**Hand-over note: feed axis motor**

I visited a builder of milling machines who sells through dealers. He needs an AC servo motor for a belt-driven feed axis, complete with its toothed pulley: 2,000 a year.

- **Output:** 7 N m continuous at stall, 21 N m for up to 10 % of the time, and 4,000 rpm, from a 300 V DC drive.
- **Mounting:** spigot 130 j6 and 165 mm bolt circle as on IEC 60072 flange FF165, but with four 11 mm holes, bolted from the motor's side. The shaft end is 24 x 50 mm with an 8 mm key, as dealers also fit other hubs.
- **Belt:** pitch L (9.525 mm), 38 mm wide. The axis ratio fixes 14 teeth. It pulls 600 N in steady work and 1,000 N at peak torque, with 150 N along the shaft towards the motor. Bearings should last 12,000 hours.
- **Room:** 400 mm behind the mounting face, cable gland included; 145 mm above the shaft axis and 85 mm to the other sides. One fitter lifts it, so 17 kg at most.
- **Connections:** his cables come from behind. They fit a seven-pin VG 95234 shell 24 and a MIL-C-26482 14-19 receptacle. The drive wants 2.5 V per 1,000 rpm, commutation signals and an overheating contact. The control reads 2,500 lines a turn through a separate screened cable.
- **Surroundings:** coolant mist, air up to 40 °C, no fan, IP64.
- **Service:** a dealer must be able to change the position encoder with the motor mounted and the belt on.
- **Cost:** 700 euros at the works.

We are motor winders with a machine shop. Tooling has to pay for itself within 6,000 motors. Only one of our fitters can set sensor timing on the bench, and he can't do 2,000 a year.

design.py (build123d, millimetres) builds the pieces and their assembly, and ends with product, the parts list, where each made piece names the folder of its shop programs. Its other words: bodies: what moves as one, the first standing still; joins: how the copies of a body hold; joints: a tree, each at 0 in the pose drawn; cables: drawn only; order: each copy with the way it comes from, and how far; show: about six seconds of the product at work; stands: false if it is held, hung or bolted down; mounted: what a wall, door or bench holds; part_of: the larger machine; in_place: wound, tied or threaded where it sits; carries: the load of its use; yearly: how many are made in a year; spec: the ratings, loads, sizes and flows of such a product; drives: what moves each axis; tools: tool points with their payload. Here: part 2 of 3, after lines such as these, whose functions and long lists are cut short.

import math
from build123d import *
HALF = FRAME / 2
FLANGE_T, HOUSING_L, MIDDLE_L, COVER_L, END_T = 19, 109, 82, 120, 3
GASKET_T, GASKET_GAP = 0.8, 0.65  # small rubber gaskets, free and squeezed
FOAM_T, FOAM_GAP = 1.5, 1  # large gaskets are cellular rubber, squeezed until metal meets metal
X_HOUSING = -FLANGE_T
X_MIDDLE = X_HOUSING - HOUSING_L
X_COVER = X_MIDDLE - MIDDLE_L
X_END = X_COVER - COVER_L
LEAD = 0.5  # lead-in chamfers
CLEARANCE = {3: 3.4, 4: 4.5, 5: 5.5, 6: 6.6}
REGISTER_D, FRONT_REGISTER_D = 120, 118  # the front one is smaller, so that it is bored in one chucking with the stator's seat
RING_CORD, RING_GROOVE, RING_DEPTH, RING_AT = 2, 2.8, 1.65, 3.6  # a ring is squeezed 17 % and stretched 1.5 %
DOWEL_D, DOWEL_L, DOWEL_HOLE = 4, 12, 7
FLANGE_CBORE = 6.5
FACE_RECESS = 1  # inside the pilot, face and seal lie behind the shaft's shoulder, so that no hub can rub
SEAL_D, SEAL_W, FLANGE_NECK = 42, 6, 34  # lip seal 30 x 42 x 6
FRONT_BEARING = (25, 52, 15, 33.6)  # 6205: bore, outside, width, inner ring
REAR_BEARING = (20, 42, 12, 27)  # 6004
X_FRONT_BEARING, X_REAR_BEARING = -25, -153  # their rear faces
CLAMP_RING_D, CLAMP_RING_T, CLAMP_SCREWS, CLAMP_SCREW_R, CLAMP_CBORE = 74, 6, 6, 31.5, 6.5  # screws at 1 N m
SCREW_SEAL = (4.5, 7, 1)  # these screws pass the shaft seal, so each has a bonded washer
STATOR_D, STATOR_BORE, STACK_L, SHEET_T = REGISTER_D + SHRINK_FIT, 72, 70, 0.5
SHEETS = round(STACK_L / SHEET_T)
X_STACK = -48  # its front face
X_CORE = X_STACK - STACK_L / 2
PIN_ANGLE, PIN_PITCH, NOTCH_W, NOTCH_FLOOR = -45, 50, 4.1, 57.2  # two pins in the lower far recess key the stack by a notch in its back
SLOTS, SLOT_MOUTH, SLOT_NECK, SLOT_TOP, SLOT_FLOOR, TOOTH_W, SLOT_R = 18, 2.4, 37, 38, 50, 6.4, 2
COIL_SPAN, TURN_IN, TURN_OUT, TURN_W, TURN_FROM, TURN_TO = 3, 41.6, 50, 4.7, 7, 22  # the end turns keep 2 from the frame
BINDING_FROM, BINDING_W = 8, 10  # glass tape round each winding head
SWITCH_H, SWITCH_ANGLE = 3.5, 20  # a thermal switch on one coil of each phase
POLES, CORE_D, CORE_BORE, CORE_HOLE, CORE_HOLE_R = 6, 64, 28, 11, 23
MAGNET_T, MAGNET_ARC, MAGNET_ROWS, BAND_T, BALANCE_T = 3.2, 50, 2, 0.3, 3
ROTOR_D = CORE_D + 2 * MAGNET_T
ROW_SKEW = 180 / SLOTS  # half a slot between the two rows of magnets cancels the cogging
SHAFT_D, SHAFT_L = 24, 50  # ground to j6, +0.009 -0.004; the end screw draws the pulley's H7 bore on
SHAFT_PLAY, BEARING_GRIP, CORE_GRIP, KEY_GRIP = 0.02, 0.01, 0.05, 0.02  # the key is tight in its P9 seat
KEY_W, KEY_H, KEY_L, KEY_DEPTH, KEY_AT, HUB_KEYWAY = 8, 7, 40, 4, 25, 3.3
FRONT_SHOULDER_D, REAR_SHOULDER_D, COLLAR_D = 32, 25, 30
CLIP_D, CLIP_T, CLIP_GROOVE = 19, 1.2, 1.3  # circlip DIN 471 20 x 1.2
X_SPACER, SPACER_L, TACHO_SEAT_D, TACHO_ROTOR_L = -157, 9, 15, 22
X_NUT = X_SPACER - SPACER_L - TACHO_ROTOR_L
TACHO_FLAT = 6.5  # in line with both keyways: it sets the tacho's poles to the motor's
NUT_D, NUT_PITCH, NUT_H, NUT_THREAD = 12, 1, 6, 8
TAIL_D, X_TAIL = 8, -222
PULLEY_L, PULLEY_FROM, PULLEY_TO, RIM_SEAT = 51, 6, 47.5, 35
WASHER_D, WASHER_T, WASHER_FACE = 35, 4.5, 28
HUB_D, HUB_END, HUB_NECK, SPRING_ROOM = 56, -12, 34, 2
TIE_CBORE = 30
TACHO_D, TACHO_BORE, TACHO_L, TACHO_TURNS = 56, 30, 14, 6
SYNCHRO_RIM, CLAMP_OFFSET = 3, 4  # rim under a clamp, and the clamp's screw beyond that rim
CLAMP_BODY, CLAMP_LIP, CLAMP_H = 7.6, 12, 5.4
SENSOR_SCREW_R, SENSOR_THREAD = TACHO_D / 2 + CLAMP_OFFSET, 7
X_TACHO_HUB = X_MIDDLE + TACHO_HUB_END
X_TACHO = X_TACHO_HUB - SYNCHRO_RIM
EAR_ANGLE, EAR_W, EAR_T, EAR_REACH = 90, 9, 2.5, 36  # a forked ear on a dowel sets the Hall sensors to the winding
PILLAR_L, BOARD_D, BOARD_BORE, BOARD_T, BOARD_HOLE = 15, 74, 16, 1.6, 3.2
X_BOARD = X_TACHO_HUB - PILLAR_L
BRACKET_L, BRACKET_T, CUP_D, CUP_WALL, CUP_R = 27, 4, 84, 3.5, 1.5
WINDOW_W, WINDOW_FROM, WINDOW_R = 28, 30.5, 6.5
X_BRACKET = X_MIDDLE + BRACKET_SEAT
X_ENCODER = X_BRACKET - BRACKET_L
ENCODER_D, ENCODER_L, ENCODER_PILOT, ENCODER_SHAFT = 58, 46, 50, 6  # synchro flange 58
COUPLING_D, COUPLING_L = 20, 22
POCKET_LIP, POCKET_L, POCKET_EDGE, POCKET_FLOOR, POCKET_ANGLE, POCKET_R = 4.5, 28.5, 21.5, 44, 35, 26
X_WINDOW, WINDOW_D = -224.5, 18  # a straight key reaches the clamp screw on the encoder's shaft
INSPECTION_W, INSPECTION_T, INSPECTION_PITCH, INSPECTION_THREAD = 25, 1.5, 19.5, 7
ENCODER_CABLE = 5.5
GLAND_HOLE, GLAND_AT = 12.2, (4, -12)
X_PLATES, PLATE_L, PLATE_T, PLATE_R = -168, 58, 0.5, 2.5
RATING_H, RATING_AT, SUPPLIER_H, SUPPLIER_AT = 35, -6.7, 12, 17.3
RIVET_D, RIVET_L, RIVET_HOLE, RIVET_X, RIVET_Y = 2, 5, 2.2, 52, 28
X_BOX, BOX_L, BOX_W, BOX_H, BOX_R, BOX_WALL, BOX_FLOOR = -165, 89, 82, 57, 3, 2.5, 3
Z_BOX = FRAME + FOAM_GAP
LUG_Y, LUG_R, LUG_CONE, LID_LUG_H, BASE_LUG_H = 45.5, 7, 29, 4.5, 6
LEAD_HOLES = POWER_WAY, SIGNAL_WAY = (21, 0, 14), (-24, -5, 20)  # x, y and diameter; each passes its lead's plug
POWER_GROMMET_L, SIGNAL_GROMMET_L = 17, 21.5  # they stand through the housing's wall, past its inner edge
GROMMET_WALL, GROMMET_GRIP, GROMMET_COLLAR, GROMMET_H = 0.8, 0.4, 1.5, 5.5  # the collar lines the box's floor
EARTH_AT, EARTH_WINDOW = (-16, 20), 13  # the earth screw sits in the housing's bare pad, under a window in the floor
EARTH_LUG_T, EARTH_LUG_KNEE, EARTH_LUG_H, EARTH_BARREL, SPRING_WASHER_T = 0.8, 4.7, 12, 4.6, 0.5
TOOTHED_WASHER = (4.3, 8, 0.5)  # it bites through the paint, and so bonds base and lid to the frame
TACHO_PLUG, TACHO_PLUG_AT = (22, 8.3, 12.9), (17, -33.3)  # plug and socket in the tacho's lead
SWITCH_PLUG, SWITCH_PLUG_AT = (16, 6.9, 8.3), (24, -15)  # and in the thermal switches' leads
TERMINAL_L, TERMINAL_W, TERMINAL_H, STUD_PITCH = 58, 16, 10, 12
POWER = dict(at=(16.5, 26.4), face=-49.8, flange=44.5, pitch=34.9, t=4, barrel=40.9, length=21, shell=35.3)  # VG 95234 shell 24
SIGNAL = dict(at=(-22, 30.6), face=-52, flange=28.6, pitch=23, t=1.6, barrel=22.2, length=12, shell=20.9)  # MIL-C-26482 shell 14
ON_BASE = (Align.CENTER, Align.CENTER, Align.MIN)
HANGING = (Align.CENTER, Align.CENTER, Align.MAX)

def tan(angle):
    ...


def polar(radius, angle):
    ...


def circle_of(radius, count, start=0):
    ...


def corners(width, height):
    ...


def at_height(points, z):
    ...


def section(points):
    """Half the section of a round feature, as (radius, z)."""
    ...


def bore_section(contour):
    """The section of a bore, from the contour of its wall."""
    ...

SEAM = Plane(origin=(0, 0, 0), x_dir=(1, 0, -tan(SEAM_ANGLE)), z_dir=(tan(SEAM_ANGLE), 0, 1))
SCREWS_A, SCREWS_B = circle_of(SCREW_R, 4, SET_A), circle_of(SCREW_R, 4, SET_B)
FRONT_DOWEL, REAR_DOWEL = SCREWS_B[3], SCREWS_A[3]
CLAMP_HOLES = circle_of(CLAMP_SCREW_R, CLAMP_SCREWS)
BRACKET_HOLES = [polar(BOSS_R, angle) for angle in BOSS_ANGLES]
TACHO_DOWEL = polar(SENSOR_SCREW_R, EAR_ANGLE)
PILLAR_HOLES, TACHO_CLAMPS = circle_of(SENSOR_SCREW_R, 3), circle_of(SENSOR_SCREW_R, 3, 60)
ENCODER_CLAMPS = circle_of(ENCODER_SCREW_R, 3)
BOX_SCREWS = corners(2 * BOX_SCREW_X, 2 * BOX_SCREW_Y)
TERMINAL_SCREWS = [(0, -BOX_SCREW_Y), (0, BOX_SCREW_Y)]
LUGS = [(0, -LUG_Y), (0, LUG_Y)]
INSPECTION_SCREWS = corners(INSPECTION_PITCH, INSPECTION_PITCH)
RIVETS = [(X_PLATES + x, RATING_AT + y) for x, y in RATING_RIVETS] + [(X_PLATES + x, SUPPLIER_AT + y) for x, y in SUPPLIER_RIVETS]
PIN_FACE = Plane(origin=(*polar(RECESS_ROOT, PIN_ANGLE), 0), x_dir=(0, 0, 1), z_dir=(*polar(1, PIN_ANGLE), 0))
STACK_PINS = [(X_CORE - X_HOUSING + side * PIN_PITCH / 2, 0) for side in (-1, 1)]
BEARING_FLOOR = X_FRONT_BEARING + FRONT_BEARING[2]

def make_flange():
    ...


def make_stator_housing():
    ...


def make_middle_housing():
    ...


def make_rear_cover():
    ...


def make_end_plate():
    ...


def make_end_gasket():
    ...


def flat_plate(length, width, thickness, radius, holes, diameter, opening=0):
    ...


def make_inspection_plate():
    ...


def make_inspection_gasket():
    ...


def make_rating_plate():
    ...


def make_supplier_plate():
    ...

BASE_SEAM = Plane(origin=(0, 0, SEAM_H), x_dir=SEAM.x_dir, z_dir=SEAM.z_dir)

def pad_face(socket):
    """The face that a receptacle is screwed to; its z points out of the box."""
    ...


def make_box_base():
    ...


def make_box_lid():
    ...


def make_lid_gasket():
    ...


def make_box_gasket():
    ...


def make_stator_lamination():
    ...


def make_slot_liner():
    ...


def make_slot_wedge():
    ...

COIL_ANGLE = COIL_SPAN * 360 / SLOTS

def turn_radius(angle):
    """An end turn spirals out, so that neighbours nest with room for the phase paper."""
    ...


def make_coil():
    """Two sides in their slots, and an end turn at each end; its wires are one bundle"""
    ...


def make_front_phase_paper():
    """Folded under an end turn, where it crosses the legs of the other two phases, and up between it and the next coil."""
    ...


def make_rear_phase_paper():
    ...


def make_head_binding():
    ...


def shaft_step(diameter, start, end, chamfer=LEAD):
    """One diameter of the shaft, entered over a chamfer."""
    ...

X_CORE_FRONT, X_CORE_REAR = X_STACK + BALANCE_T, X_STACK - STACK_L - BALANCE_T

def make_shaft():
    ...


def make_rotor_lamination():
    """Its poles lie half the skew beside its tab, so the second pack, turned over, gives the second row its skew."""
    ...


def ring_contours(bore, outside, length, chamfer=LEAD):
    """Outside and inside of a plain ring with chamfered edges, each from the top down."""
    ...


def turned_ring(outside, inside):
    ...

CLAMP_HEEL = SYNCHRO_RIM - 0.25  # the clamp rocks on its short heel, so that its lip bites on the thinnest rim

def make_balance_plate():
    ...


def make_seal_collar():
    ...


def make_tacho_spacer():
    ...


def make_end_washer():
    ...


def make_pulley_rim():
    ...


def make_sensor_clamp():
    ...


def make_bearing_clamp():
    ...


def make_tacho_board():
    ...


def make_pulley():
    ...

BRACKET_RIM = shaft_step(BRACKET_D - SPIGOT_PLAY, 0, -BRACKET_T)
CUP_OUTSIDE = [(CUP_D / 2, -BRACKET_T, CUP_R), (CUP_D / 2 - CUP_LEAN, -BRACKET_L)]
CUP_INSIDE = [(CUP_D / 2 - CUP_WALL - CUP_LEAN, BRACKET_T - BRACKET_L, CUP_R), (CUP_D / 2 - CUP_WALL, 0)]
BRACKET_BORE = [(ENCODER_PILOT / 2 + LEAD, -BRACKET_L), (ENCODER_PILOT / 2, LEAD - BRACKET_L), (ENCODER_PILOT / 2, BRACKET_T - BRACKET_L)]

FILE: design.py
WINDOW_FLOOR = -BRACKET_T - CUP_R


def make_encoder_bracket():
    with BuildPart() as bracket:
        revolve(section(BRACKET_RIM + CUP_OUTSIDE + BRACKET_BORE + CUP_INSIDE), Axis.Z)
        with BuildSketch(Plane.XY.offset(WINDOW_FLOOR)):  # three windows; one faces the inspection plate
            with PolarLocations(WINDOW_FROM + WINDOW_W / 2, 3, 60):
                RectangleRounded(WINDOW_W, WINDOW_W, WINDOW_R)
        extrude(amount=-BRACKET_L, mode=Mode.SUBTRACT)
        with Locations(*BRACKET_HOLES):
            Hole(CLEARANCE[4] / 2)
        with Locations(*ENCODER_CLAMPS):
            Hole(1.5)
    return bracket.part


# ---------------------------------------------------------------- Bought parts
def socket_screw(size, length):
    """ISO 4762."""
    head, key = {4: (7, 3), 5: (8.5, 4), 6: (10, 5)}[size]
    with BuildPart() as screw:
        revolve(bore_section([(head / 2 - size / 10, size), (head / 2, 0.9 * size), (head / 2, 0), (size / 2, 0), (size / 2, 0.6 - length), (size / 2 - 0.6, -length)]), Axis.Z)
        with BuildSketch(Plane.XY.offset(size)):
            RegularPolygon(key / 2, 6, major_radius=False)
        extrude(amount=-0.55 * size, mode=Mode.SUBTRACT)
    return screw.part


def round_head(size, length, head, rim, height, crown):
    with BuildPart() as screw:
        with BuildSketch(Plane.XZ):
            with BuildLine():
                Polyline((crown / 2, height), (0, height), (0, -length), (0.38 * size, -length), (size / 2, 0.12 * size - length), (size / 2, 0), (head / 2, 0), (head / 2, rim))
                RadiusArc((head / 2, rim), (crown / 2, height), -head / 2)
            make_face()
        revolve(axis=Axis.Z)
    return screw.part


def pan_screw(size, length):
    """ISO 7045, with its cross recess."""
    head, height = {3: (5.6, 2.4), 4: (8, 3.1)}[size]
    with BuildPart() as screw:
        add(round_head(size, length, head, 0.45 * height, height, 0.58 * head))
        with BuildSketch(Plane.XY.offset(height)):
            Rectangle(size, size / 4)
            Rectangle(size / 4, size)
        extrude(amount=-0.55 * height, mode=Mode.SUBTRACT)
    return screw.part


def button_screw(length):
    """ISO 7380 M4."""
    with BuildPart() as screw:
        add(round_head(4, length, 7.6, 0.35, 2.2, 3.2))
        with BuildSketch(Plane.XY.offset(2.2)):
            RegularPolygon(1.25, 6, major_radius=False)
        extrude(amount=-1.3, mode=Mode.SUBTRACT)
    return screw.part


def make_drive_rivet():
    with BuildPart() as rivet:
        add(round_head(RIVET_D + 0.04, RIVET_L, 3.5, 0.2, 1.2, 0.6))
    return rivet.part


def hexagon(across, height, bore):
    with BuildPart() as nut:
        with BuildSketch():
            RegularPolygon(across / 2, 6, major_radius=False)
            Circle(bore / 2, mode=Mode.SUBTRACT)
        extrude(amount=height)
        edge = [(across / 2, height), (across, height - across / 2 * tan(30)), (across, across / 2 * tan(30)), (across / 2, 0)]
        if height > across * tan(30):
            revolve(bore_section(edge), Axis.Z, mode=Mode.INTERSECT)
    return nut.part


def plain_ring(bore, outside, length):
    with BuildPart() as ring:
        Cylinder(outside / 2, length, align=ON_BASE)
        Hole(bore / 2)
    return ring.part


def make_dowel():
    with BuildPart() as dowel:
        revolve(bore_section(ring_contours(0, DOWEL_D + 0.01, DOWEL_L, 0.3)[0]), Axis.Z)
    return dowel.part


def bearing_inner(bore, outside, width, ring):
    with BuildPart() as inner:
        add(turned_ring([(ring / 2, width), (ring / 2, 0)], ring_contours(bore, ring, width)[1]))
        with Locations((0, 0, width / 2)):
            Torus(ring / 2 + width / 6, width / 4 + 0.02, mode=Mode.SUBTRACT)  # raceway
    return inner.part


def bearing_outer(bore, outside, width, ring):
    """The outer ring, its row of balls and its two shields as one solid"""
    lip, shield = ring / 2 + 0.3, outside / 2 - 0.14 * bore
    inside = [(shield, width), (shield, width - 0.3), (lip, width - 0.3), (lip, 0.3), (shield, 0.3), (shield, 0)]
    with BuildPart() as outer:
        add(turned_ring(ring_contours(bore, outside, width)[0], inside))
        with Locations((0, 0, width / 2)):
            Torus(ring / 2 + width / 6, width / 4)
    return outer.part


def o_ring(register):
    """As it lies stretched in its groove."""
    with BuildPart() as ring:
        Torus(register / 2 - RING_DEPTH + RING_CORD / 2, RING_CORD / 2)
    return ring.part


def make_lip_seal():
    lip, case = COLLAR_D / 2 - 0.3, SEAL_D / 2 + 0.05
    with BuildPart() as seal:
        revolve(section([(case, 0), (case, 0.8 - SEAL_W), (case - 0.6, -SEAL_W), (case - 1.6, -SEAL_W), (case - 1.6, -1.5), (lip + 2.2, -1.5),
                         (lip + 2.2, 0.7 - SEAL_W), (lip + 1, 0.7 - SEAL_W), (lip, 1.7 - SEAL_W), (lip + 1.2, -2), (lip + 1.2, 0)]), Axis.Z)
    return seal.part


def make_wave_spring():
    """Four waves between the rear bearing's outer ring and the floor of its bore, drawn 0.1 into each."""
    strip, waves, steps = 0.5, 4, 32
    swing = (SPRING_ROOM + 0.2 - strip) / 2
    rims = [Edge.make_spline([Vector(*polar(r, 360 * k / steps), (SPRING_ROOM - strip) / 2 + swing * math.cos(2 * math.pi * waves * k / steps))
                              for k in range(steps)], periodic=True) for r in (17.5, 20.5)]
    with BuildPart() as spring:
        add(Solid.extrude(Face.make_surface_from_curves(*rims), (0, 0, strip)))
    return spring.part


def make_circlip():
    with BuildPart() as clip:
        with BuildSketch():
            with Locations((-0.5, 0)):
                Circle(CLIP_D / 2 + 2.1)
            with Locations((CLIP_D / 2 + 1.8, -3), (CLIP_D / 2 + 1.8, 3)):
                Circle(2.1)
                Circle(1, mode=Mode.SUBTRACT)
            Circle(CLIP_D / 2, mode=Mode.SUBTRACT)
            Rectangle(CLIP_D, 2.4, align=(Align.MIN, Align.CENTER), mode=Mode.SUBTRACT)
        extrude(amount=CLIP_T)
    return clip.part


def make_key():
    with BuildPart() as key:
        with BuildSketch(Plane.YZ.offset(SHAFT_D / 2 - KEY_DEPTH)):
            SlotOverall(KEY_L - 0.1, KEY_W, rotation=90)
        extrude(amount=KEY_H)
    return key.part


def make_magnet():
    r, length = CORE_D / 2 + 0.03, STACK_L / MAGNET_ROWS
    with BuildPart() as magnet:
        revolve(section([(r, 0), (ROTOR_D / 2, 0), (ROTOR_D / 2, length), (r, length)]), Axis.Z, MAGNET_ARC)
    return magnet.part


def make_thermal_switch():
    with BuildPart() as switch:
        Box(5, 12, SWITCH_H, align=HANGING)
        fillet(switch.edges().filter_by(Axis.Z), 2)
    return switch.part


def make_tacho_stator():
    """From the rear face of its stack; three Hall sensors lie in its slots."""
    with BuildPart() as stator:
        revolve(section(ring_contours(TACHO_BORE, TACHO_D - 0.04, TACHO_L, 0.3)[0] + [(TACHO_BORE / 2, 0), (TACHO_BORE / 2, TACHO_L)]), Axis.Z)
        with PolarLocations(TACHO_BORE / 2, SLOTS):
            Box(3, 1.2, TACHO_L, align=ON_BASE, mode=Mode.SUBTRACT)
        for face, way in ((0, -1), (TACHO_L, 1)):
            revolve(section([(17, face), (17, face + way * TACHO_TURNS, 3), (25, face + way * TACHO_TURNS, 3), (25, face)]), Axis.Z)
        with BuildSketch():
            with PolarLocations(TACHO_D / 2 - 1, 1, EAR_ANGLE):
                Rectangle(EAR_REACH - TACHO_D / 2 + 1, EAR_W, align=(Align.MIN, Align.CENTER))
            with PolarLocations(EAR_REACH - LEAD, 1, EAR_ANGLE):
                SlotCenterToCenter(2 * (EAR_REACH - SENSOR_SCREW_R), NOTCH_W, mode=Mode.SUBTRACT)
        extrude(amount=EAR_T)
    return stator.part


def make_tacho_rotor():
    """A six-pole ring magnet in its sleeve, on a steel hub whose bore has a flat under a north pole."""
    hub, magnet = REAR_BEARING[0] / 2, TACHO_BORE / 2 - 0.5
    outside = [(hub, TACHO_ROTOR_L), (hub, TACHO_ROTOR_L - 3), (magnet, TACHO_ROTOR_L - 3), (magnet, 3), (hub, 3), (hub, 0)]
    with BuildPart() as rotor:
        add(turned_ring(outside, ring_contours(TACHO_SEAT_D, 0, TACHO_ROTOR_L)[1]))
        with Locations((TACHO_FLAT + SHAFT_PLAY, 0, TACHO_ROTOR_L / 2)):
            Box(1.5, 8, TACHO_ROTOR_L - 2 * LEAD, align=(Align.MIN, Align.CENTER, Align.CENTER))
    return rotor.part


def make_pillar():
    with BuildPart() as pillar:
        with BuildSketch():
            RegularPolygon(2.75, 6, major_radius=False)
        extrude(amount=PILLAR_L)
        Cylinder(1.5, 6, align=HANGING)
        with Locations((0, 0, PILLAR_L)):
            Hole(1.5, 7)
    return pillar.part


def make_encoder():
    pilot, body = ENCODER_PILOT / 2 - 0.015, ENCODER_D / 2
    with BuildPart() as encoder:
        revolve(bore_section([(pilot - LEAD, 3), (pilot, 3 - LEAD), (pilot, 0), (body, 0), (body, -SYNCHRO_RIM), (body - 3, -SYNCHRO_RIM), (body - 3, -2 * SYNCHRO_RIM),
                              (body, -2 * SYNCHRO_RIM), (body, -ENCODER_L, 2), (5, -ENCODER_L), (5, -ENCODER_L - 5)]), Axis.Z)
        Hole(ENCODER_SHAFT / 2 + 0.03, 15)
    return encoder.part


def make_encoder_shaft():
    with BuildPart() as shaft:
        revolve(bore_section(shaft_step(ENCODER_SHAFT - SHAFT_PLAY, 13, -14)), Axis.Z)
    return shaft.part


def make_coupling():
    """A bellows between two clamp hubs, from its middle."""
    end, hub = COUPLING_L / 2, 4
    with BuildPart() as coupling:
        Cylinder(COUPLING_D / 2, COUPLING_L)
        for z in (-3, -1, 1, 3):
            revolve(section([(7, z - 0.5), (COUPLING_D, z - 0.5), (COUPLING_D, z + 0.5), (7, z + 0.5)]), Axis.Z, mode=Mode.SUBTRACT)
        Cylinder(5.5, 2 * hub, mode=Mode.SUBTRACT)
        for way, bore in ((1, TAIL_D), (-1, ENCODER_SHAFT)):
            with Locations((0, 0, way * (end + hub) / 2)):
                Cylinder(bore / 2, end - hub, mode=Mode.SUBTRACT)
                with Locations((0, COUPLING_D / 4)):
                    Box(0.8, COUPLING_D / 2, end - hub, mode=Mode.SUBTRACT)
                with Locations((-6, 6.5)):
                    Cylinder(2.2, 6, rotation=(0, 90, 0), mode=Mode.SUBTRACT)
                with Locations((-4, 6.5)):
                    Cylinder(1.9, 2, rotation=(0, 90, 0))
    return coupling.part


def make_gland():
    with BuildPart() as gland:
        revolve(bore_section([(6, -8), (6, 5.5), (8.35, 5.5), (8.35, 17), (6, 22)]), Axis.Z)
        add(hexagon(15, 3.5, 8))
        Hole(ENCODER_CABLE / 2)
    return gland.part


def sleeve_grommet(hole, length):
    """From the housing's pad: it lines a lead hole in the wall, and its collar the one in the box's floor."""
    outside, collar, bore = (hole + GROMMET_GRIP) / 2, hole / 2 + GROMMET_COLLAR, hole / 2 - GROMMET_WALL
    return turned_ring([(collar, GROMMET_H, 0.7), (collar, 0), (outside, 0), (outside, 2 - length), (outside - 0.4, -length)],
                       [(bore, GROMMET_H, 1), (bore, -length, 0.5)])


def inline_plug(length, width, height):
    """A keyed plug latched in its socket, lying along x on an adhesive foot; the pair is one solid"""
    with BuildPart() as pair:
        Box(length, width, height, align=ON_BASE)
        chamfer(pair.edges().filter_by(Axis.X).group_by(Axis.Z)[-1].sort_by(Axis.Y)[0], 1.5)  # key
        with Locations((0, 0, height)):
            Box(length / 2, width / 3, 2, align=ON_BASE)  # latch
    return pair.part


def make_terminal_board():
    with BuildPart() as board:
        Box(TERMINAL_W, TERMINAL_L, TERMINAL_H, align=ON_BASE)
        fillet(board.edges().filter_by(Axis.Z), 3)
        with Locations(*TERMINAL_SCREWS):
            Hole(CLEARANCE[4] / 2)
        with Locations((0, 0, TERMINAL_H)):
            with GridLocations(0, STUD_PITCH, 1, 3):
                Cylinder(2, 12, align=ON_BASE)
                add(hexagon(7, 8, 3))
            with GridLocations(0, STUD_PITCH, 1, 4):
                Box(TERMINAL_W, 1.5, 10, align=ON_BASE)
    return board.part


EARTH_BARREL_AT = -EARTH_LUG_KNEE - EARTH_BARREL / 2


def make_earth_lug():
    """A crimped ring terminal, bent up so that its barrel stands above the box's floor."""
    with BuildPart() as lug:
        with BuildSketch():
            Circle(4)
            Rectangle(EARTH_LUG_KNEE, 3, align=(Align.MAX, Align.CENTER))
            Circle(2.15, mode=Mode.SUBTRACT)
        extrude(amount=EARTH_LUG_T)
        with Locations((-EARTH_LUG_KNEE, 0)):
            Box(EARTH_LUG_T, 3, EARTH_LUG_H, align=(Align.MAX, Align.CENTER, Align.MIN))
        with Locations((EARTH_BARREL_AT - 0.1, 0, EARTH_LUG_H)):
            Cylinder(EARTH_BARREL / 2, EARTH_LUG_H / 2, align=HANGING)
    return lug.part


def receptacle(socket, shell_length, wall, pins, pin_d):
    """A box-mounting receptacle with pins, from the back of its flange."""
    top, r = socket["t"] + socket["length"], socket["barrel"] / 2
    with BuildPart() as shell:
        add(flat_plate(socket["flange"], socket["flange"], socket["t"], 2.5, corners(socket["pitch"], socket["pitch"]), 3.2))
        revolve(bore_section([(r - 0.6, top), (r, top - 0.6), (r, 0), (socket["shell"] / 2, 0), (socket["shell"] / 2, -shell_length)]), Axis.Z)
        with Locations((0, 0, top)):
            Hole(r - wall, socket["length"] - 2)
        with Locations(*at_height(pins, -shell_length - 4)):
            Cylinder(pin_d / 2, shell_length + top, align=ON_BASE)
    return shell.part


POWER_PINS = [(0, 0), *circle_of(9, 6, 30)]
SIGNAL_PINS = [(0, 0), *circle_of(3.3, 6), *circle_of(6.4, 12, 15)]
POWER_SHELL_L, SIGNAL_SHELL_L = 10, 8
RAMP = [(-6, -1.5), (8, 2.4), (24, 6), (45, 8.4), (70, 9.8), (95, 11), (118, 11.8)]  # bayonet ramp: degrees, and depth from the mouth


def make_power_receptacle():
    top, floor, width = POWER["t"] + POWER["length"], POWER["barrel"] / 2 - 1.6, 4.8
    with BuildPart() as ramp:
        for angle, depth in RAMP:
            with BuildSketch(Plane.XZ.rotated((0, 0, -angle))):
                with Locations((floor, top - depth)):
                    Rectangle(3, width * (1.3 if angle < 30 else 1), align=(Align.MIN, Align.CENTER))
        loft()
    with BuildPart() as shell:
        add(receptacle(POWER, POWER_SHELL_L, 3.5, POWER_PINS, 3.6))
        with PolarLocations(0, 3, 30):
            add(ramp.part, mode=Mode.SUBTRACT)
        with Locations((0, 0, top - RAMP[-1][1])), PolarLocations(floor - 0.1, 3, 30 - RAMP[-1][0]), Locations(Plane.YZ):
            Cylinder(width / 2 + 0.2, 3, align=ON_BASE, mode=Mode.SUBTRACT)
    return shell.part


def make_signal_receptacle():
    with BuildPart() as shell:
        add(receptacle(SIGNAL, SIGNAL_SHELL_L, 1.6, SIGNAL_PINS, 1))
        with Locations((0, 0, SIGNAL["t"] + SIGNAL["length"] - 2.8)), PolarLocations(SIGNAL["barrel"] / 2, 3, 30):
            Cylinder(1, 2.4, rotation=(0, 90, 0))  # bayonet studs
    return shell.part


def receptacle_gasket(socket):
    return flat_plate(socket["flange"], socket["flange"], GASKET_T, 2.5, corners(socket["pitch"], socket["pitch"]), 3.2, socket["shell"] + 0.2)


# ---------------------------------------------------------------- Places
def on_axis(x, at=(0, 0), turn=0):
    """At station x, with the piece's z toward the pulley."""
    return Plane(origin=(x, at[0], HALF + at[1]), x_dir=(0, 1, 0), z_dir=(1, 0, 0)).location * Rot(0, 0, turn)


def backward(x, at=(0, 0)):
    """At station x, with the piece's z away from the pulley."""
    return on_axis(x, at) * Rot(180, 0, 0)


def on_side(x, height, proud=0):
    """On the near face."""
    return Plane(origin=(x, -HALF - proud, HALF + height), x_dir=(1, 0, 0), z_dir=(0, -1, 0)).location


def in_box(x=0, y=0, z=0):
    return Location((X_BOX + x, y, Z_BOX + z))


def on_pad(socket, proud, at=(0, 0)):
    return in_box() * pad_face(socket).location * Pos(*at, proud)


def on_seam(proud, at=(0, 0)):
    return in_box() * BASE_SEAM.location * Pos(*at, proud)


NIP, FOAM_NIP = (GASKET_T - GASKET_GAP) / 2, (FOAM_T - FOAM_GAP) / 2  # a gasket is drawn at its free thickness, so far into each face
COILS = SLOTS // 2
X_TURNS = X_STACK - STACK_L - TURN_TO
SWITCHES = [SWITCH_ANGLE + 360 * k / COILS for k in range(3)]
PACK = SHEETS // MAGNET_ROWS
# Commutation is built in. The stack is pinned to its housing, that to the middle housing, and that to the tacho's stator;
# the magnets lie between the core's ribs, and the core's keyway and the tacho's flat are milled in one set-up.
KEY_TURN = 90  # the key stands on top

if __name__ == "__main__":
    stator_sheet, rotor_sheet, coil, liner, wedge = make_stator_lamination(), make_rotor_lamination(), make_coil(), make_slot_liner(), make_slot_wedge()
    magnet, balance_plate, rim, clamp, pillar = make_magnet(), make_balance_plate(), make_pulley_rim(), make_sensor_clamp(), make_pillar()
    front_paper, rear_paper, binding, switch = make_front_phase_paper(), make_rear_phase_paper(), make_head_binding(), make_thermal_switch()
    ring, toothed_washer = o_ring(REGISTER_D), plain_ring(*TOOTHED_WASHER)
    screw_seal, dowel, rivet = plain_ring(*SCREW_SEAL), make_dowel(), make_drive_rivet()
    m6x25, m6x65, m5x14, m4x25, m4x20, m4x12, m4x10 = (socket_screw(*size) for size in ((6, 25), (6, 65), (5, 14), (4, 25), (4, 20), (4, 12), (4, 10)))
    m3x6, m3x8, m3x10, button = pan_screw(3, 6), pan_screw(3, 8), pan_screw(3, 10), button_screw(10)
    assembly = Compound(children=[
        on_axis(X_HOUSING) * make_stator_housing(),  # Stator housing-1
        on_axis(0) * make_flange(),  # Flange-1
        on_axis(X_MIDDLE) * make_middle_housing(),  # Middle housing-1
        on_axis(X_COVER) * make_rear_cover(),  # Rear cover-1
        on_axis(X_END - FOAM_NIP) * make_end_gasket(),  # End gasket-1
        on_axis(X_END - END_T) * make_end_plate(),  # End plate-1
        on_axis(X_HOUSING - RING_AT) * o_ring(FRONT_REGISTER_D),  # Flange O-ring-1
        *[on_axis(x) * ring for x in (X_MIDDLE + RING_AT, X_COVER - RING_AT)],  # O-ring
        *[on_axis(x - DOWEL_L / 2, at) * dowel for x, at in ((X_HOUSING, FRONT_DOWEL), (X_MIDDLE, REAR_DOWEL), (X_TACHO_HUB, TACHO_DOWEL))],  # Dowel
        *[on_axis(X_HOUSING) * PIN_FACE.location * Pos(*at, -DOWEL_L) * dowel for at in STACK_PINS],  # Stack pin
        *[on_axis(-FLANGE_CBORE, at) * m6x25 for at in SCREWS_A],  # Flange screw
        *[backward(X_COVER + TIE_CBORE, at) * m6x65 for at in SCREWS_B],  # Tie screw
        *[backward(X_COVER - POCKET_LIP, at) * m5x14 for at in SCREWS_A],  # Cover screw
        *[backward(X_END - END_T, at) * button for at in SCREWS_B],  # End screw
        *[on_axis(X_STACK - (k + 1) * SHEET_T) * stator_sheet for k in range(SHEETS)],  # Stator lamination
        *[on_axis(X_CORE, turn=360 * k / SLOTS) * liner for k in range(SLOTS)],  # Slot liner
        *[on_axis(X_CORE, turn=360 * k / SLOTS) * wedge for k in range(SLOTS)],  # Slot wedge
        *[on_axis(X_CORE, turn=360 * k / COILS) * coil for k in range(COILS)],  # Coil
        *[on_axis(X_CORE, turn=360 * k / COILS) * front_paper for k in range(COILS)],  # Front phase paper
        *[on_axis(X_CORE, turn=360 * k / COILS) * rear_paper for k in range(COILS)],  # Rear phase paper
        *[place * binding for place in (on_axis(X_STACK + BINDING_FROM), backward(X_STACK - STACK_L - BINDING_FROM))],  # Head binding
        *[on_axis(X_TURNS, polar(turn_radius(SWITCH_ANGLE), angle), angle) * switch for angle in SWITCHES],  # Thermal switch
        on_axis(0, turn=KEY_TURN) * make_shaft(),  # Shaft-1
        *[on_axis(x) * balance_plate for x in (X_STACK, X_CORE_REAR)],  # Balance plate
        *[on_axis(X_STACK - (k + 0.5) * SHEET_T, turn=KEY_TURN) * Rot(180 * (k // PACK), 0, 0) * Pos(0, 0, -SHEET_T / 2) * rotor_sheet for k in range(SHEETS)],  # Rotor lamination
        *[on_axis(X_STACK - (row + 1) * STACK_L / MAGNET_ROWS, turn=KEY_TURN + 360 * k / POLES + (0.5 - row) * ROW_SKEW - MAGNET_ARC / 2) * magnet for row in range(MAGNET_ROWS) for k in range(POLES)],  # Magnet
        on_axis(X_CORE_REAR) * plain_ring(ROTOR_D, ROTOR_D + 2 * BAND_T, X_CORE_FRONT - X_CORE_REAR),  # Rotor band-1
        on_axis(X_FRONT_BEARING) * bearing_inner(*FRONT_BEARING),  # Front bearing inner-1
        on_axis(X_FRONT_BEARING) * bearing_outer(*FRONT_BEARING),  # Front bearing outer-1
        on_axis(X_FRONT_BEARING - CLAMP_RING_T) * make_bearing_clamp(),  # Bearing clamp-1
        *[on_axis(-CLAMP_CBORE, at) * screw_seal for at in CLAMP_HOLES],  # Screw seal
        *[on_axis(SCREW_SEAL[2] - CLAMP_CBORE, at) * m4x25 for at in CLAMP_HOLES],  # Bearing screw
        on_axis(BEARING_FLOOR) * make_seal_collar(),  # Seal collar-1

        on_axis(-FACE_RECESS) * make_lip_seal(),  # Lip seal-1
        on_axis(X_REAR_BEARING) * bearing_inner(*REAR_BEARING),  # Rear bearing inner-1
        on_axis(X_REAR_BEARING) * bearing_outer(*REAR_BEARING),  # Rear bearing outer-1
        on_axis(X_REAR_BEARING - SPRING_ROOM) * make_wave_spring(),  # Wave spring-1
        on_axis(X_REAR_BEARING - CLIP_T) * make_circlip(),  # Circlip-1
        on_axis(X_SPACER - SPACER_L) * make_tacho_spacer(),  # Tacho spacer-1
        on_axis(X_NUT, turn=KEY_TURN) * make_tacho_rotor(),  # Tacho rotor-1
        on_axis(X_NUT - NUT_H) * hexagon(18, NUT_H, NUT_D),  # Shaft nut-1
        on_axis(X_TACHO) * make_tacho_stator(),  # Tacho stator-1
        *[backward(x + CLAMP_HEEL - SYNCHRO_RIM, at) * clamp for x, places in ((X_TACHO_HUB, TACHO_CLAMPS), (X_ENCODER, ENCODER_CLAMPS)) for at in places],  # Sensor clamp
        *[backward(x + CLAMP_HEEL - SYNCHRO_RIM - CLAMP_H, at) * m3x10 for x, places in ((X_TACHO_HUB, TACHO_CLAMPS), (X_ENCODER, ENCODER_CLAMPS)) for at in places],  # Clamp screw
        *[backward(X_TACHO_HUB, at) * pillar for at in PILLAR_HOLES],  # Pillar
        backward(X_BOARD) * make_tacho_board(),  # Tacho board-1
        *[backward(X_BOARD - BOARD_T, at) * m3x6 for at in PILLAR_HOLES],  # Board screw
        on_axis(X_WINDOW) * make_coupling(),  # Coupling-1
        on_axis(X_BRACKET) * make_encoder_bracket(),  # Encoder bracket-1
        *[backward(X_BRACKET - BRACKET_T, at) * m4x10 for at in BRACKET_HOLES],  # Bracket screw
        on_axis(X_ENCODER) * make_encoder(),  # Encoder-1
        on_axis(X_ENCODER) * make_encoder_shaft(),  # Encoder shaft-1
        backward(X_END - END_T + NIP, GLAND_AT) * plain_ring(12, 16, GASKET_T),  # Gland seal-1
        backward(X_END - END_T - GASKET_GAP, GLAND_AT) * make_gland(),  # Cable gland-1
        on_axis(X_END, GLAND_AT) * hexagon(15, 3, 12),  # Gland nut-1
        on_axis(KEY_AT, turn=KEY_TURN) * make_key(),  # Key-1
        on_axis(0, turn=KEY_TURN) * make_pulley(),  # Pulley-1
        *[place * rim for place in (on_axis(PULLEY_TO), backward(PULLEY_FROM))],  # Pulley rim
        on_axis(PULLEY_L) * make_end_washer(),  # End washer-1
        on_axis(PULLEY_L + WASHER_T) * socket_screw(6, 20),  # Pulley screw-1
        in_box(z=-FOAM_GAP - FOAM_NIP) * make_box_gasket(),  # Box gasket-1
        in_box() * make_box_base(),  # Box base-1
        *[in_box(x, y, BOX_FLOOR) * toothed_washer for x, y in BOX_SCREWS],  # Base washer
        *[in_box(x, y, BOX_FLOOR + TOOTHED_WASHER[2]) * m4x12 for x, y in BOX_SCREWS],  # Base screw
        in_box(*POWER_WAY[:2], -FOAM_GAP) * sleeve_grommet(POWER_WAY[2], POWER_GROMMET_L),  # Power grommet-1
        in_box(*SIGNAL_WAY[:2], -FOAM_GAP) * sleeve_grommet(SIGNAL_WAY[2], SIGNAL_GROMMET_L),  # Signal grommet-1
        in_box(*TACHO_PLUG_AT, BOX_FLOOR) * inline_plug(*TACHO_PLUG),  # Tacho plug-1
        in_box(*SWITCH_PLUG_AT, BOX_FLOOR) * inline_plug(*SWITCH_PLUG),  # Switch plug-1
        in_box(z=BOX_FLOOR) * make_terminal_board(),  # Terminal board-1
        *[in_box(x, y, BOX_FLOOR + TERMINAL_H) * m4x20 for x, y in TERMINAL_SCREWS],  # Terminal screw
        in_box(*EARTH_AT, -FOAM_GAP) * make_earth_lug(),  # Earth lug-1
        in_box(*EARTH_AT, EARTH_LUG_T - FOAM_GAP) * plain_ring(4.3, 9, SPRING_WASHER_T),  # Earth washer-1
        in_box(*EARTH_AT, EARTH_LUG_T + SPRING_WASHER_T - FOAM_GAP) * pan_screw(4, 8),  # Earth screw-1
        on_pad(POWER, -NIP) * receptacle_gasket(POWER),  # Power gasket-1
        on_pad(POWER, GASKET_GAP) * make_power_receptacle(),  # Power receptacle-1
        *[on_pad(POWER, GASKET_GAP + POWER["t"], at) * m3x10 for at in corners(POWER["pitch"], POWER["pitch"])],  # Power screw
        on_pad(SIGNAL, -NIP) * receptacle_gasket(SIGNAL),  # Signal gasket-1
        on_pad(SIGNAL, GASKET_GAP) * make_signal_receptacle(),  # Signal receptacle-1
        *[on_pad(SIGNAL, GASKET_GAP + SIGNAL["t"], at) * m3x8 for at in corners(SIGNAL["pitch"], SIGNAL["pitch"])],  # Signal screw
        on_seam(-FOAM_NIP) * make_lid_gasket(),  # Lid gasket-1
        on_seam(FOAM_GAP) * SEAM.location.inverse() * make_box_lid(),  # Box lid-1
        *[on_seam(FOAM_GAP + LID_LUG_H, at) * toothed_washer for at in LUGS],  # Lid washer
        *[on_seam(FOAM_GAP + LID_LUG_H + TOOTHED_WASHER[2], at) * m4x12 for at in LUGS],  # Lid screw
        on_side(X_WINDOW, 0, -NIP) * make_inspection_gasket(),  # Inspection gasket-1
        on_side(X_WINDOW, 0, GASKET_GAP) * make_inspection_plate(),  # Inspection plate-1
        *[on_side(X_WINDOW + x, y, GASKET_GAP + INSPECTION_T) * m3x8 for x, y in INSPECTION_SCREWS],  # Inspection screw
        on_side(X_PLATES, RATING_AT) * make_rating_plate(),  # Rating plate-1
        on_side(X_PLATES, SUPPLIER_AT) * make_supplier_plate(),  # Supplier plate-1
        *[on_side(x, y, PLATE_T) * rivet for x, y in RIVETS],  # Drive rivet
    ])


# ---------------------------------------------------------------- Product
def copies(name, count, first=1):
    return [f"{name}-{k}" for k in range(first, first + count)]


def made(folder, material, finish):
    return {"folder": folder, "material": material, "finish": finish}


def bought(name, material, finish, grams, **more):
    return {"bought": name, "material": material, "finish": finish, "grams": grams, **more}


def put(names, way, travel):
    return {"put": [names] if isinstance(names, str) else names, "from": list(way), "travel": travel}


def one_by_one(names, way, travel):
    return [put(name, way, travel) for name in names]


def cable(diameter, finish, points, start, end):
    """A cable on the frame through points, which leaves and arrives in the given directions."""
    unit = lambda a, b: (Vector(b) - Vector(a)).normalized()
    ways = [Vector(start), *(unit(a, b) + unit(b, c) for a, b, c in zip(points, points[1:], points[2:])), Vector(end)]
    return {"d": diameter, "finish": finish, "through": [["frame", list(p), list(w.normalized())] for p, w in zip(points, ways)]}


def round_axis(x, radius, angle):
    y, z = polar(radius, angle)
    return x, y, HALF + z


def outward(angle):
    return 0, *polar(1, angle)


def along_circle(angle):
    return outward(angle + 90)


FRONT, REAR, UP, NEAR = (1, 0, 0), (-1, 0, 0), (0, 0, 1), (0, -1, 0)
SEAM_UP = tuple(SEAM.z_dir)
PAINT = "#4a505c paint"
STALL_TORQUE, PEAK_TORQUE = 7, 21  # N m at locked rotor: continuous, and at 10 % duty
STATOR_SHEETS, ROTOR_SHEETS = copies("Stator lamination", SHEETS), copies("Rotor lamination", SHEETS)
ROTOR_PACKS = [ROTOR_SHEETS[:PACK], ROTOR_SHEETS[PACK:]]
MAGNETS = copies("Magnet", POLES * MAGNET_ROWS)
PAPERS = copies("Front phase paper", COILS) + copies("Rear phase paper", COILS)
BELT_PULL = 1000  # N at peak torque, on the pitch radius of 21.2; 600 in steady work
GROMMETS = ["Power grommet-1", "Signal grommet-1"]
TACHO = "brushless tachogenerator kit, 6 poles, 56 x 14, 5 V at 1000 rpm, with three Hall sensors 15 V, zeroed to the flat in its bore and its locating ear"
BALL_BEARING = "deep groove ball bearing {}-2Z/C3, {} x {} x {}, with high-temperature grease"
FRONT_BEARING_NAME, REAR_BEARING_NAME = BALL_BEARING.format(6205, *FRONT_BEARING), BALL_BEARING.format(6004, *REAR_BEARING)
ENCODER = "incremental encoder 5 V 0.6 W, 2500 lines, synchro flange 58, shaft 6 x 10, with cable"


def coil_start(k):
    return round_axis(X_TURNS, TURN_IN, 360 * k / COILS)


def coil_link(start, end):
    """A sleeved link behind the end turns, between two places (radius, angle)."""
    along = lambda share, rise: round_axis(X_TURNS - rise, *(a + share * (b - a) for a, b in zip(start, end)))
    return cable(1.8, "#d9c9a0 plastic", [along(0, 0), along(0.25, 4), along(0.75, 4), along(1, 0)],
                 Vector(along_circle(start[1])) + Vector(REAR) / 2, Vector(along_circle(end[1])) + Vector(FRONT) / 2)


def coil_end(k):
    return TURN_OUT, 360 * k / COILS + COIL_ANGLE


def stud(k, side):
    return X_BOX + side * 3.5, k * STUD_PITCH, Z_BOX + BOX_FLOOR + TERMINAL_H + 5


def pin(socket, shell_length, at):
    return tuple((on_pad(socket, GASKET_GAP - shell_length - 4, at)).position)


def box_point(x, y, z):
    return X_BOX + x, y, Z_BOX + z


def plug_end(size, at, way, side=0):
    return box_point(at[0] + way * size[0] / 2, at[1], BOX_FLOOR + size[2] / 2 + side)


def switch_lead(k, side):
    return round_axis(X_TURNS - SWITCH_H, turn_radius(SWITCH_ANGLE), SWITCHES[k] + 4 * side)


def switch_cable(points, start, end):
    return cable(1.2, "yellow plastic", points, start, end)


def core(finish, *points, diameter=1.1):
    """A loose core at the free end of the encoder's cable."""
    return cable(diameter, finish, [SHEATH_END, *points], UP, Vector(points[-1]) - Vector(points[-2]))


SHEATH_END = (-344, -15, 154)
X_PLUGS = X_BOARD - BOARD_T - 2.4
GLAND_Y, GLAND_Z = GLAND_AT[0], HALF + GLAND_AT[1]

# Supply rails, all from the drive in its cabinet:
#   motor    three phases from a 300 V bus, 12 A at stall and 36 A at peak: power receptacle, 2.5 mm2 leads, terminal board, winding in star
#            (2 x 84 turns x 0.7 T x 70 mm x 72 mm = 0.59 N m/A, so 7 N m and 21 N m; 250 V at 4000 rpm; 110 W lost in 0.78 ohm when hot)
#   earth    power receptacle, green-yellow lead, lug on a screw of its own in the middle housing's bare pad. The housings meet on bare
#            machined faces; box and lid are bonded by screws in bare threads, with toothed washers under their heads.
#   15 V     plus 75 mA and minus 15 mA: signal receptacle, tacho plug, eight-core lead, tacho board (J2); from there (J1) to the three Hall sensors.
#            The board commutates the tacho's three phases and amplifies them to 2.5 V at 1000 rpm; speed and Hall signals return by the same lead.
#   5 V      120 mA: the encoder, by its own screened ten-core cable through the gland
#   fault    three thermal switches in series, one on each phase, by two leads and their plug to the signal receptacle; any opens the drive's fault chain
# There is no brake or fan. Fuses and current limit are in the drive; the stop button is in the machine, and cuts the drive.
CABLES = [
    *[coil_link(coil_end(k), (TURN_IN, 360 * (k + 3) / COILS)) for k in range(1, COILS - 2)],  # three coils in series to a phase
    *[coil_link(coil_end(k), coil_end(k + 1)) for k in (COILS - 2, COILS - 1)],  # the star point
    cable(2.4, "red plastic", [coil_start(1), (-147, 23, 103), (-147, 9, 110), (-146, 3.5, 122), (-146, 3.5, 146), (-151, 9, 156), stud(1, 1)], (-1, -0.3, 0.3), REAR),
    cable(2.4, "white plastic", [coil_start(2), (-142.5, 0, 123), (-142.5, 0, 135), (-142.5, 0, 146), (-149, 0, 157), stud(0, 1)], (-0.5, -1, 0.8), REAR),
    cable(2.4, "blue plastic", [coil_start(3), (-146.5, -11, 111), (-146, -3.5, 123), (-146, -3.5, 146), (-151, -9, 156), stud(-1, 1)], (-1, 0.8, 0.2), REAR),
    *[cable(3.4, finish, [stud(k, -1), pin(POWER, POWER_SHELL_L, POWER_PINS[n])], REAR, REAR)
      for k, n, finish in ((1, 0, "red plastic"), (0, 5, "white plastic"), (-1, 6, "blue plastic"))],
    cable(3.4, "#b5c21f plastic", [pin(POWER, POWER_SHELL_L, POWER_PINS[4]), box_point(-26.5, 21.5, 18.8),
                                   box_point(EARTH_AT[0] + EARTH_BARREL_AT, EARTH_AT[1], EARTH_LUG_H - FOAM_GAP)], FRONT, (0, 0, -1)),
    *[switch_cable([switch_lead(k, 1), round_axis(X_TURNS - 3, 37, SWITCHES[k] + 20), switch_lead(k + 1, -1)],
                   Vector(along_circle(SWITCHES[k] + 50)) + Vector(REAR) / 2, Vector(along_circle(SWITCHES[k + 1] - 50)) + Vector(FRONT) / 2) for k in range(2)],
    *[switch_cable([*way, *[(-141.5, 3 * side, z) for z in (124, 135, 147)], box_point(30, 3 * side - 4, 14 + side), box_point(37.5, -11, 11.5 + side),
                    plug_end(SWITCH_PLUG, SWITCH_PLUG_AT, 1, side)], start, REAR)
      for side, way, start in ((1, [switch_lead(0, -1), *[round_axis(-148.5, 50, angle) for angle in (20, 40, 60)], (-143, 9, 118.5)], (-1, 0.6, 0)),
                               (-1, [switch_lead(2, 1), (-144, -6, 119)], (-0.8, 1, 0.6)))],
    *[switch_cable([plug_end(SWITCH_PLUG, SWITCH_PLUG_AT, -1, side), box_point(11, -16 + side, 14), box_point(11, -18 + side, 23), box_point(3, -20 + side, 30),
                    pin(SIGNAL, SIGNAL_SHELL_L, SIGNAL_PINS[n])], REAR, REAR) for side, n in ((1, 12), (-1, 11))],
    cable(1.2, "grey plastic", [(X_TACHO - TACHO_TURNS, 0, HALF - 22), (X_TACHO - 7.5, 0, HALF - 28), (X_PLUGS + 10, 0, HALF - 37),
                                *[(X_PLUGS + 5 + x, 0, HALF - 41 - z) for x, z in circle_of(5, 8)[:5]], (X_PLUGS, 0, HALF - 36)], (-0.5, 0, -1), UP),  # nine-core ribbon
    cable(3, "grey plastic", [(X_PLUGS, 0, HALF + 36), (-193, -8, 123), (-193, -9, 146), box_point(-26, -17, 15), box_point(-19, -28, 14), box_point(-7, -33.3, 10),
                              plug_end(TACHO_PLUG, TACHO_PLUG_AT, -1)], UP, FRONT),
    cable(3, "grey plastic", [plug_end(TACHO_PLUG, TACHO_PLUG_AT, 1), box_point(38, -32, 20), box_point(27, -29, 31), box_point(0, -26, 32),
                              pin(SIGNAL, SIGNAL_SHELL_L, SIGNAL_PINS[0])], FRONT, REAR),
    cable(ENCODER_CABLE, "black rubber", [(X_ENCODER - ENCODER_L - 5, 0, HALF), (-320, GLAND_Y, GLAND_Z), (-324, GLAND_Y, GLAND_Z), (-354, GLAND_Y, GLAND_Z), (-358, GLAND_Y, GLAND_Z),
                                (-388, 4, 52), (-411, 11, 42), (-415, 31, 30), (-398, 44, 25), (-370, 42, 37), (-349, 28, 39), (-342, 4, 34), (-344, -24, 39), (-356, -38, 63),
                                (-358, -38, 89), (-353, -30, 107), (-349, -14, 114), (-348, 15, 116), (-346, 42, 123), (-345, 61, 108), (-343, 58, 82), (-345, 30, 72),
                                (-349, 0, 74), (-348, -17, 88), (-343, -21, 110), (-344, -18, 132), SHEATH_END], REAR, UP),
    cable(3.6, "#c9c832 plastic", [(-339, -22, 108), (-339, -25, 125), (-338, -24, 146), (-338.5, -23, 157), (-343, -21.5, 166.5), (-353, -19.5, 169.5), (-362, -18, 164.5)], UP, (-1, 0, -1)),  # the screen's lead
    cable(2.6, "white plastic", [(-339, -20, 112), (-346, -14.5, 106.5), (-354, -20, 112), (-346, -25.5, 117.5), (-339, -20.5, 112.5)], (0, 1, -1), (0, 1, -1)),
    core("brown plastic", (-340, -12, 173), (-334, -10, 185), (-329, -10, 189)),
    core("black plastic", (-339, -10, 162), (-331, -8, 171), (-325, -6, 186)),
    core("#d9b3ad plastic", (-338, -12, 174), (-333, -10, 182), (-324, -10, 187)),
    core("orange plastic", (-343, -14, 169), (-342, -14, 185)),
    core("white plastic", (-350, -15, 160), (-362, -15, 161)),
    core("blue plastic", (-340, -8, 165), (-347, -7, 168), (-361, -12, 161)),
    core("red plastic", (-342, -11, 165), (-341, -9, 173)),
    core("grey plastic", (-341, -13, 164), (-337, -7, 171)),
    core("green plastic", (-345, -13, 163), (-346, -11, 170)),
    core("violet plastic", (-340, -12, 162), (-336, -5, 164)),
]

product = {
    "name": "FAS 2-060-040 brushless AC servomotor",
    "yearly": 2000,
    "pieces": {
        "Flange": made("flange", "aluminium A356", PAINT),
        "Stator housing": made("stator_housing", "aluminium 6063-T6", PAINT),
        "Middle housing": made("middle_housing", "aluminium A356", PAINT),
        "Rear cover": made("rear_cover", "aluminium 6063-T6", PAINT),
        "End plate": made("end_plate", "aluminium 5052-H32", PAINT),
        "Box base": made("box_base", "aluminium A380", PAINT),
        "Box lid": made("box_lid", "aluminium A380", PAINT),
        "Inspection plate": made("inspection_plate", "aluminium 5052-H32", "aluminium"),
        "Rating plate": made("rating_plate", "aluminium 5052-H32", "aluminium"),
        "Supplier plate": made("supplier_plate", "aluminium 5052-H32", "aluminium"),
        "End gasket": made("end_gasket", "foam", "black rubber"),
        "Box gasket": made("box_gasket", "foam", "black rubber"),
        "Lid gasket": made("lid_gasket", "foam", "black rubber"),
        "Inspection gasket": made("inspection_gasket", "rubber NBR", "black rubber"),
        # The electrical steel comes annealed, and insulated on both sides with bonding varnish
        "Stator lamination": made("stator_lamination", "electrical steel M400-50A", "steel"),
        "Rotor lamination": made("rotor_lamination", "electrical steel M400-50A", "steel"),
        "Shaft": made("shaft", "alloy steel 42CrMo4", "steel"),
        "Balance plate": made("balance_plate", "aluminium 6061-T6", "aluminium"),
        "Bearing clamp": made("bearing_clamp", "mild steel S235", "zinc steel"),
        "Seal collar": made("seal_collar", "steel C45", "steel"),
        "Tacho spacer": made("tacho_spacer", "free-cutting steel 11SMnPb30", "steel"),
        "Sensor clamp": made("sensor_clamp", "brass C360", "brass"),
        "Encoder bracket": made("encoder_bracket", "aluminium A380", "aluminium"),
        "Tacho board": made("tacho_board", "FR4", "green plastic"),
        "Pulley": made("pulley", "steel C45", "zinc steel"),
        "Pulley rim": made("pulley_rim", "free-cutting steel 11SMnPb30", "zinc steel"),
        "End washer": made("end_washer", "free-cutting steel 11SMnPb30", "zinc steel"),
        "Coil": bought("enamelled copper wire 2 x 1.0 grade 2, class F, 28 turns", "copper", "copper", 116),
        "Slot liner": bought("aramid slot liner 0.25, pre-creased strip", "card", "#e8dcb5 plastic", 0.7, flexible=True),
        "Slot wedge": bought("aramid slot closure 0.35, pre-formed channel 6.5 x 3.5", "card", "#e8dcb5 plastic", 0.3, flexible=True),
        "Front phase paper": bought("aramid phase insulation 0.25, strip 20 wide, folded", "card", "#e8dcb5 plastic", 0.2, flexible=True),
        "Rear phase paper": bought("aramid phase insulation 0.25, strip 20 wide, folded the other way", "card", "#e8dcb5 plastic", 0.2, flexible=True),
        "Head binding": bought("woven glass tape 0.3 x 10", "fabric", "#c9b777 plastic", 1.5),
        "Thermal switch": bought("bimetal thermal switch 135 C in an insulating cap, normally closed, 250 V 2.5 A", "PBT-GF30", "white plastic", 2),
        "Magnet": bought("samarium-cobalt arc magnet R32 x 3.2 x 35, 50 degrees, north and south outward by turns", "steel", "nickel", 27),
        "Rotor band": bought("resin-bonded glass banding tape 0.3 x 20", "fabric", "#c9b777 plastic", 9),
        "Front bearing inner": bought(FRONT_BEARING_NAME, "bearing steel 100Cr6", "steel", 40),
        "Front bearing outer": bought(FRONT_BEARING_NAME, "bearing steel 100Cr6", "steel", 90),
        "Rear bearing inner": bought(REAR_BEARING_NAME, "bearing steel 100Cr6", "steel", 21),
        "Rear bearing outer": bought(REAR_BEARING_NAME, "bearing steel 100Cr6", "steel", 48),
        "Wave spring": bought("wave spring washer 35 x 41 x 0.5, free height 3, 110 N at 2, for a 42 bearing", "spring steel", "blackened steel", 1.5, flexible=True),
        "Circlip": bought("circlip DIN 471 20 x 1.2", "spring steel", "blackened steel", 1.3, flexible=True),
        "Lip seal": bought("shaft seal, form A, 30 x 42 x 6 FKM, fitted with grease", "rubber FKM", "black rubber", 8),
        "Screw seal": bought("bonded sealing washer 4.5 x 7 x 1, steel with a nitrile lip", "steel", "zinc steel", 0.15),
        "Flange O-ring": bought("O-ring NBR 70, cord 2, bore 113, fitted with silicone grease", "rubber NBR", "black rubber", 1.4),
        "O-ring": bought("O-ring NBR 70, cord 2, bore 115, fitted with silicone grease", "rubber NBR", "black rubber", 1.4),
        "Dowel": {"bought": "ISO2338 4x12"},
        "Stack pin": {"bought": "ISO2338 4x12", "finish": PAINT},
        "Key": bought("parallel key DIN 6885 A 8 x 7 x 40", "steel C45", "steel", 17),
        "Shaft nut": {"bought": "ISO4035 M12x1"},
        "Tacho stator": bought(TACHO, "steel", "copper", 230),
        "Tacho rotor": bought(TACHO, "steel", "steel", 65),
        "Encoder": bought(ENCODER, "aluminium", "black paint", 280),
        "Encoder shaft": bought(ENCODER, "stainless steel 304", "steel", 6),
        "Coupling": bought("bellows coupling 20 x 22 with clamp hubs, bores 8 and 6", "aluminium", "aluminium", 14),
        "Pillar": bought("hexagon spacer M3 x 15, male and female", "brass", "brass", 3, threads=[
            {"male": True, "d": 3, "pitch": 0.5, "from": [0, 0, 0], "to": [0, 0, -6]},
            {"male": False, "d": 3, "pitch": 0.5, "from": [0, 0, PILLAR_L], "to": [0, 0, PILLAR_L - 7]}]),
        "Cable gland": {"bought": "GLAND M12", "finish": "black plastic"},
        "Gland seal": bought("sealing ring for a gland M12, 12 x 16 x 0.8", "rubber NBR", "black rubber", 0.1),
        "Gland nut": bought("gland lock nut M12 x 1.5", "brass", "nickel", 2, threads=[{"male": False, "d": 12, "pitch": 1.5, "from": [0, 0, 0], "to": [0, 0, 3]}]),
        "Terminal board": bought("motor terminal board, 3 studs M4, 500 V 40 A", "bakelite", "brown plastic", 25),
        "Power grommet": bought("sleeve grommet for a hole of 14, shank 17 long", "rubber NBR", "black rubber", 1.5),
        "Signal grommet": bought("sleeve grommet for a hole of 20, shank 21.5 long", "rubber NBR", "black rubber", 2.5),
        "Tacho plug": bought("wire-to-wire connector, keyed plug and socket, 8 poles at 3 pitch, 5 A, on an adhesive foot", "PA6", "black plastic", 4),
        "Switch plug": bought("wire-to-wire connector, keyed plug and socket, 2 poles at 3 pitch, 5 A, on an adhesive foot", "PA6", "black plastic", 1.5),
        "Power receptacle": bought("bayonet connector, box receptacle VG 95234 A 24-10 P, 7 pins, 500 V 46 A", "aluminium", "#a9aaa0 paint", 85),
        "Signal receptacle": bought("bayonet connector, box receptacle MIL-C-26482 14-19 P, 19 pins, 7.5 A", "aluminium", "#a9aaa0 paint", 18),
        "Power gasket": bought("flange gasket for connector shell 24", "rubber NBR", "black rubber", 0.7),
        "Signal gasket": bought("flange gasket for connector shell 14", "rubber NBR", "black rubber", 0.3),
        "Drive rivet": bought("grooved drive rivet ISO 8746 2 x 5", "brass", "brass", 0.2),
        "Flange screw": {"bought": "ISO4762 M6x25"},
        "Tie screw": {"bought": "ISO4762 M6x65"},
        "Cover screw": {"bought": "ISO4762 M5x14", "finish": "zinc steel"},
        "End screw": {"bought": "ISO7380 M4x10"},
        "Bearing screw": {"bought": "ISO4762 M4x25"},
        "Bracket screw": {"bought": "ISO4762 M4x10"},
        "Base screw": {"bought": "ISO4762 M4x12", "finish": "zinc steel"},
        "Base washer": bought("toothed washer DIN 6798 A 4.3", "spring steel", "zinc steel", 0.1),
        "Terminal screw": {"bought": "ISO4762 M4x20"},
        "Lid screw": {"bought": "ISO4762 M4x12", "finish": PAINT},
        "Lid washer": bought("toothed washer DIN 6798 A 4.3", "spring steel", "zinc steel", 0.1),
        "Pulley screw": {"bought": "ISO4762 M6x20", "finish": "blackened steel"},
        "Clamp screw": {"bought": "ISO7045 M3x10"},
        "Board screw": {"bought": "ISO7045 M3x6"},
        "Power screw": {"bought": "ISO7045 M3x10"},
        "Signal screw": {"bought": "ISO7045 M3x8"},
        "Inspection screw": {"bought": "ISO7045 M3x8"},
        "Earth screw": {"bought": "ISO7045 M4x8", "finish": "brass"},
        "Earth washer": {"bought": "DIN137 M4"},
        "Earth lug": bought("crimp ring terminal DIN 46234 4-2.5, tinned, bent 90 degrees", "copper", "nickel", 1),
    },
    "bodies": {
        "frame": ["Stator housing-1"],
        "rotor": ["Shaft-1", *ROTOR_SHEETS, *MAGNETS, *copies("Balance plate", 2), "Rotor band-1", "Front bearing inner-1", "Rear bearing inner-1",
                  "Seal collar-1", "Circlip-1", "Tacho spacer-1", "Tacho rotor-1", "Shaft nut-1", "Coupling-1", "Encoder shaft-1",
                  "Key-1", "Pulley-1", *copies("Pulley rim", 2), "End washer-1", "Pulley screw-1"],
    },
    "joins": [
        *[[a, b, "glue"] for pack in (STATOR_SHEETS, *ROTOR_PACKS) for a, b in zip(pack, pack[1:])],  # their varnish, baked under pressure
        *[[sheet, "Stator housing-1", "press"] for sheet in STATOR_SHEETS],  # shrunk in
        *[[liner, STATOR_SHEETS[0], "glue"] for liner in copies("Slot liner", SLOTS)],  # impregnating resin, as are the next five
        *[[f"Slot wedge-{k}", f"Slot liner-{k}", "glue"] for k in range(1, SLOTS + 1)],
        *[[f"Coil-{k + 1}", f"Slot liner-{(2 * k + side) % SLOTS + 1}", "glue"] for k in range(COILS) for side in (0, COIL_SPAN)],
        *[[name, f"Coil-{k % COILS + 1}", "glue"] for k, name in enumerate(PAPERS)],
        *[[name, coil, "glue"] for name in copies("Head binding", 2) for coil in copies("Coil", COILS)],
        *[[f"Thermal switch-{k}", f"Coil-{k}", "glue"] for k in (1, 2, 3)],
        *[[sheet, "Shaft-1", "press"] for sheet in ROTOR_SHEETS + copies("Balance plate", 2)],  # on a knurl
        *[[name, ROTOR_PACKS[k // POLES][1], "glue"] for k, name in enumerate(MAGNETS)],
        *[[name, "Rotor band-1", "glue"] for name in MAGNETS + copies("Balance plate", 2)],  # its own resin, cured in place
        *[[name, "Shaft-1", "press"] for name in ("Front bearing inner-1", "Rear bearing inner-1", "Seal collar-1", "Key-1")],
        *[[name, "Pulley-1", "press"] for name in copies("Pulley rim", 2)],  # on a knurl
        # Thread-locking compound, on what turns or is only lightly tightened; it also seals the receptacles' through holes
        *[[name, "Shaft-1", "glue"] for name in ("Pulley screw-1", "Shaft nut-1")],
        *[[name, "Bearing clamp-1", "glue"] for name in copies("Bearing screw", CLAMP_SCREWS)],
        *[[name, "Box base-1", "glue"] for name in copies("Power screw", 4) + copies("Signal screw", 4)],
        *[[name, "Rear cover-1", "glue"] for name in copies("Inspection screw", 4)],
        ["Coupling-1", "Shaft-1", "clamp"], ["Coupling-1", "Encoder shaft-1", "clamp"],
        ["Lip seal-1", "Flange-1", "press"],
        *[[name, "Middle housing-1", "press"] for name in (*GROMMETS, "Dowel-3")],
        *[[name, "Stator housing-1", "press"] for name in copies("Dowel", 2) + copies("Stack pin", 2)],
        *[[name, "Box base-1", "glue"] for name in ("Tacho plug-1", "Switch plug-1")],
        *[[name, "Middle housing-1", "press"] for name in copies("Drive rivet", len(RIVETS))],
    ],
    "joints": [{"name": "shaft", "type": "hinge", "on": "frame", "moves": "rotor", "at": [0, 0, HALF], "axis": [1, 0, 0]}],
    "drives": [{"joint": "shaft", "by": ["Coil-1", "Magnet-1"], "rated": STALL_TORQUE, "peak": PEAK_TORQUE, "speed": 24000, "brake": False}],
    "tools": [{"on": "Pulley-1", "at": [(PULLEY_FROM + PULLEY_TO) / 2, 0, HALF], "payload_kg": 0}],
    "cables": CABLES,
    "order": [
        {"group": "stator", "steps": [
            {"put": STATOR_SHEETS[:1]}, *one_by_one(STATOR_SHEETS[1:], REAR, 5),
            put(copies("Slot liner", SLOTS), REAR, 90),
            *[{"put": [name], "in_place": "wound"} for name in copies("Coil", COILS)],  # wound on a former and drawn in through the slots' mouths
            put(copies("Slot wedge", SLOTS), REAR, 100),
            *[{"put": [name], "in_place": "threaded"} for name in PAPERS],  # tucked between the coils before the heads are formed
            {"put": copies("Head binding", 2), "in_place": "wound"}, put(copies("Thermal switch", 3), REAR, 10)]},
        *[{"group": f"pack {k}", "steps": [{"put": pack[:1]}, *one_by_one(pack[1:], REAR, 5)]} for k, pack in enumerate(ROTOR_PACKS, 1)],
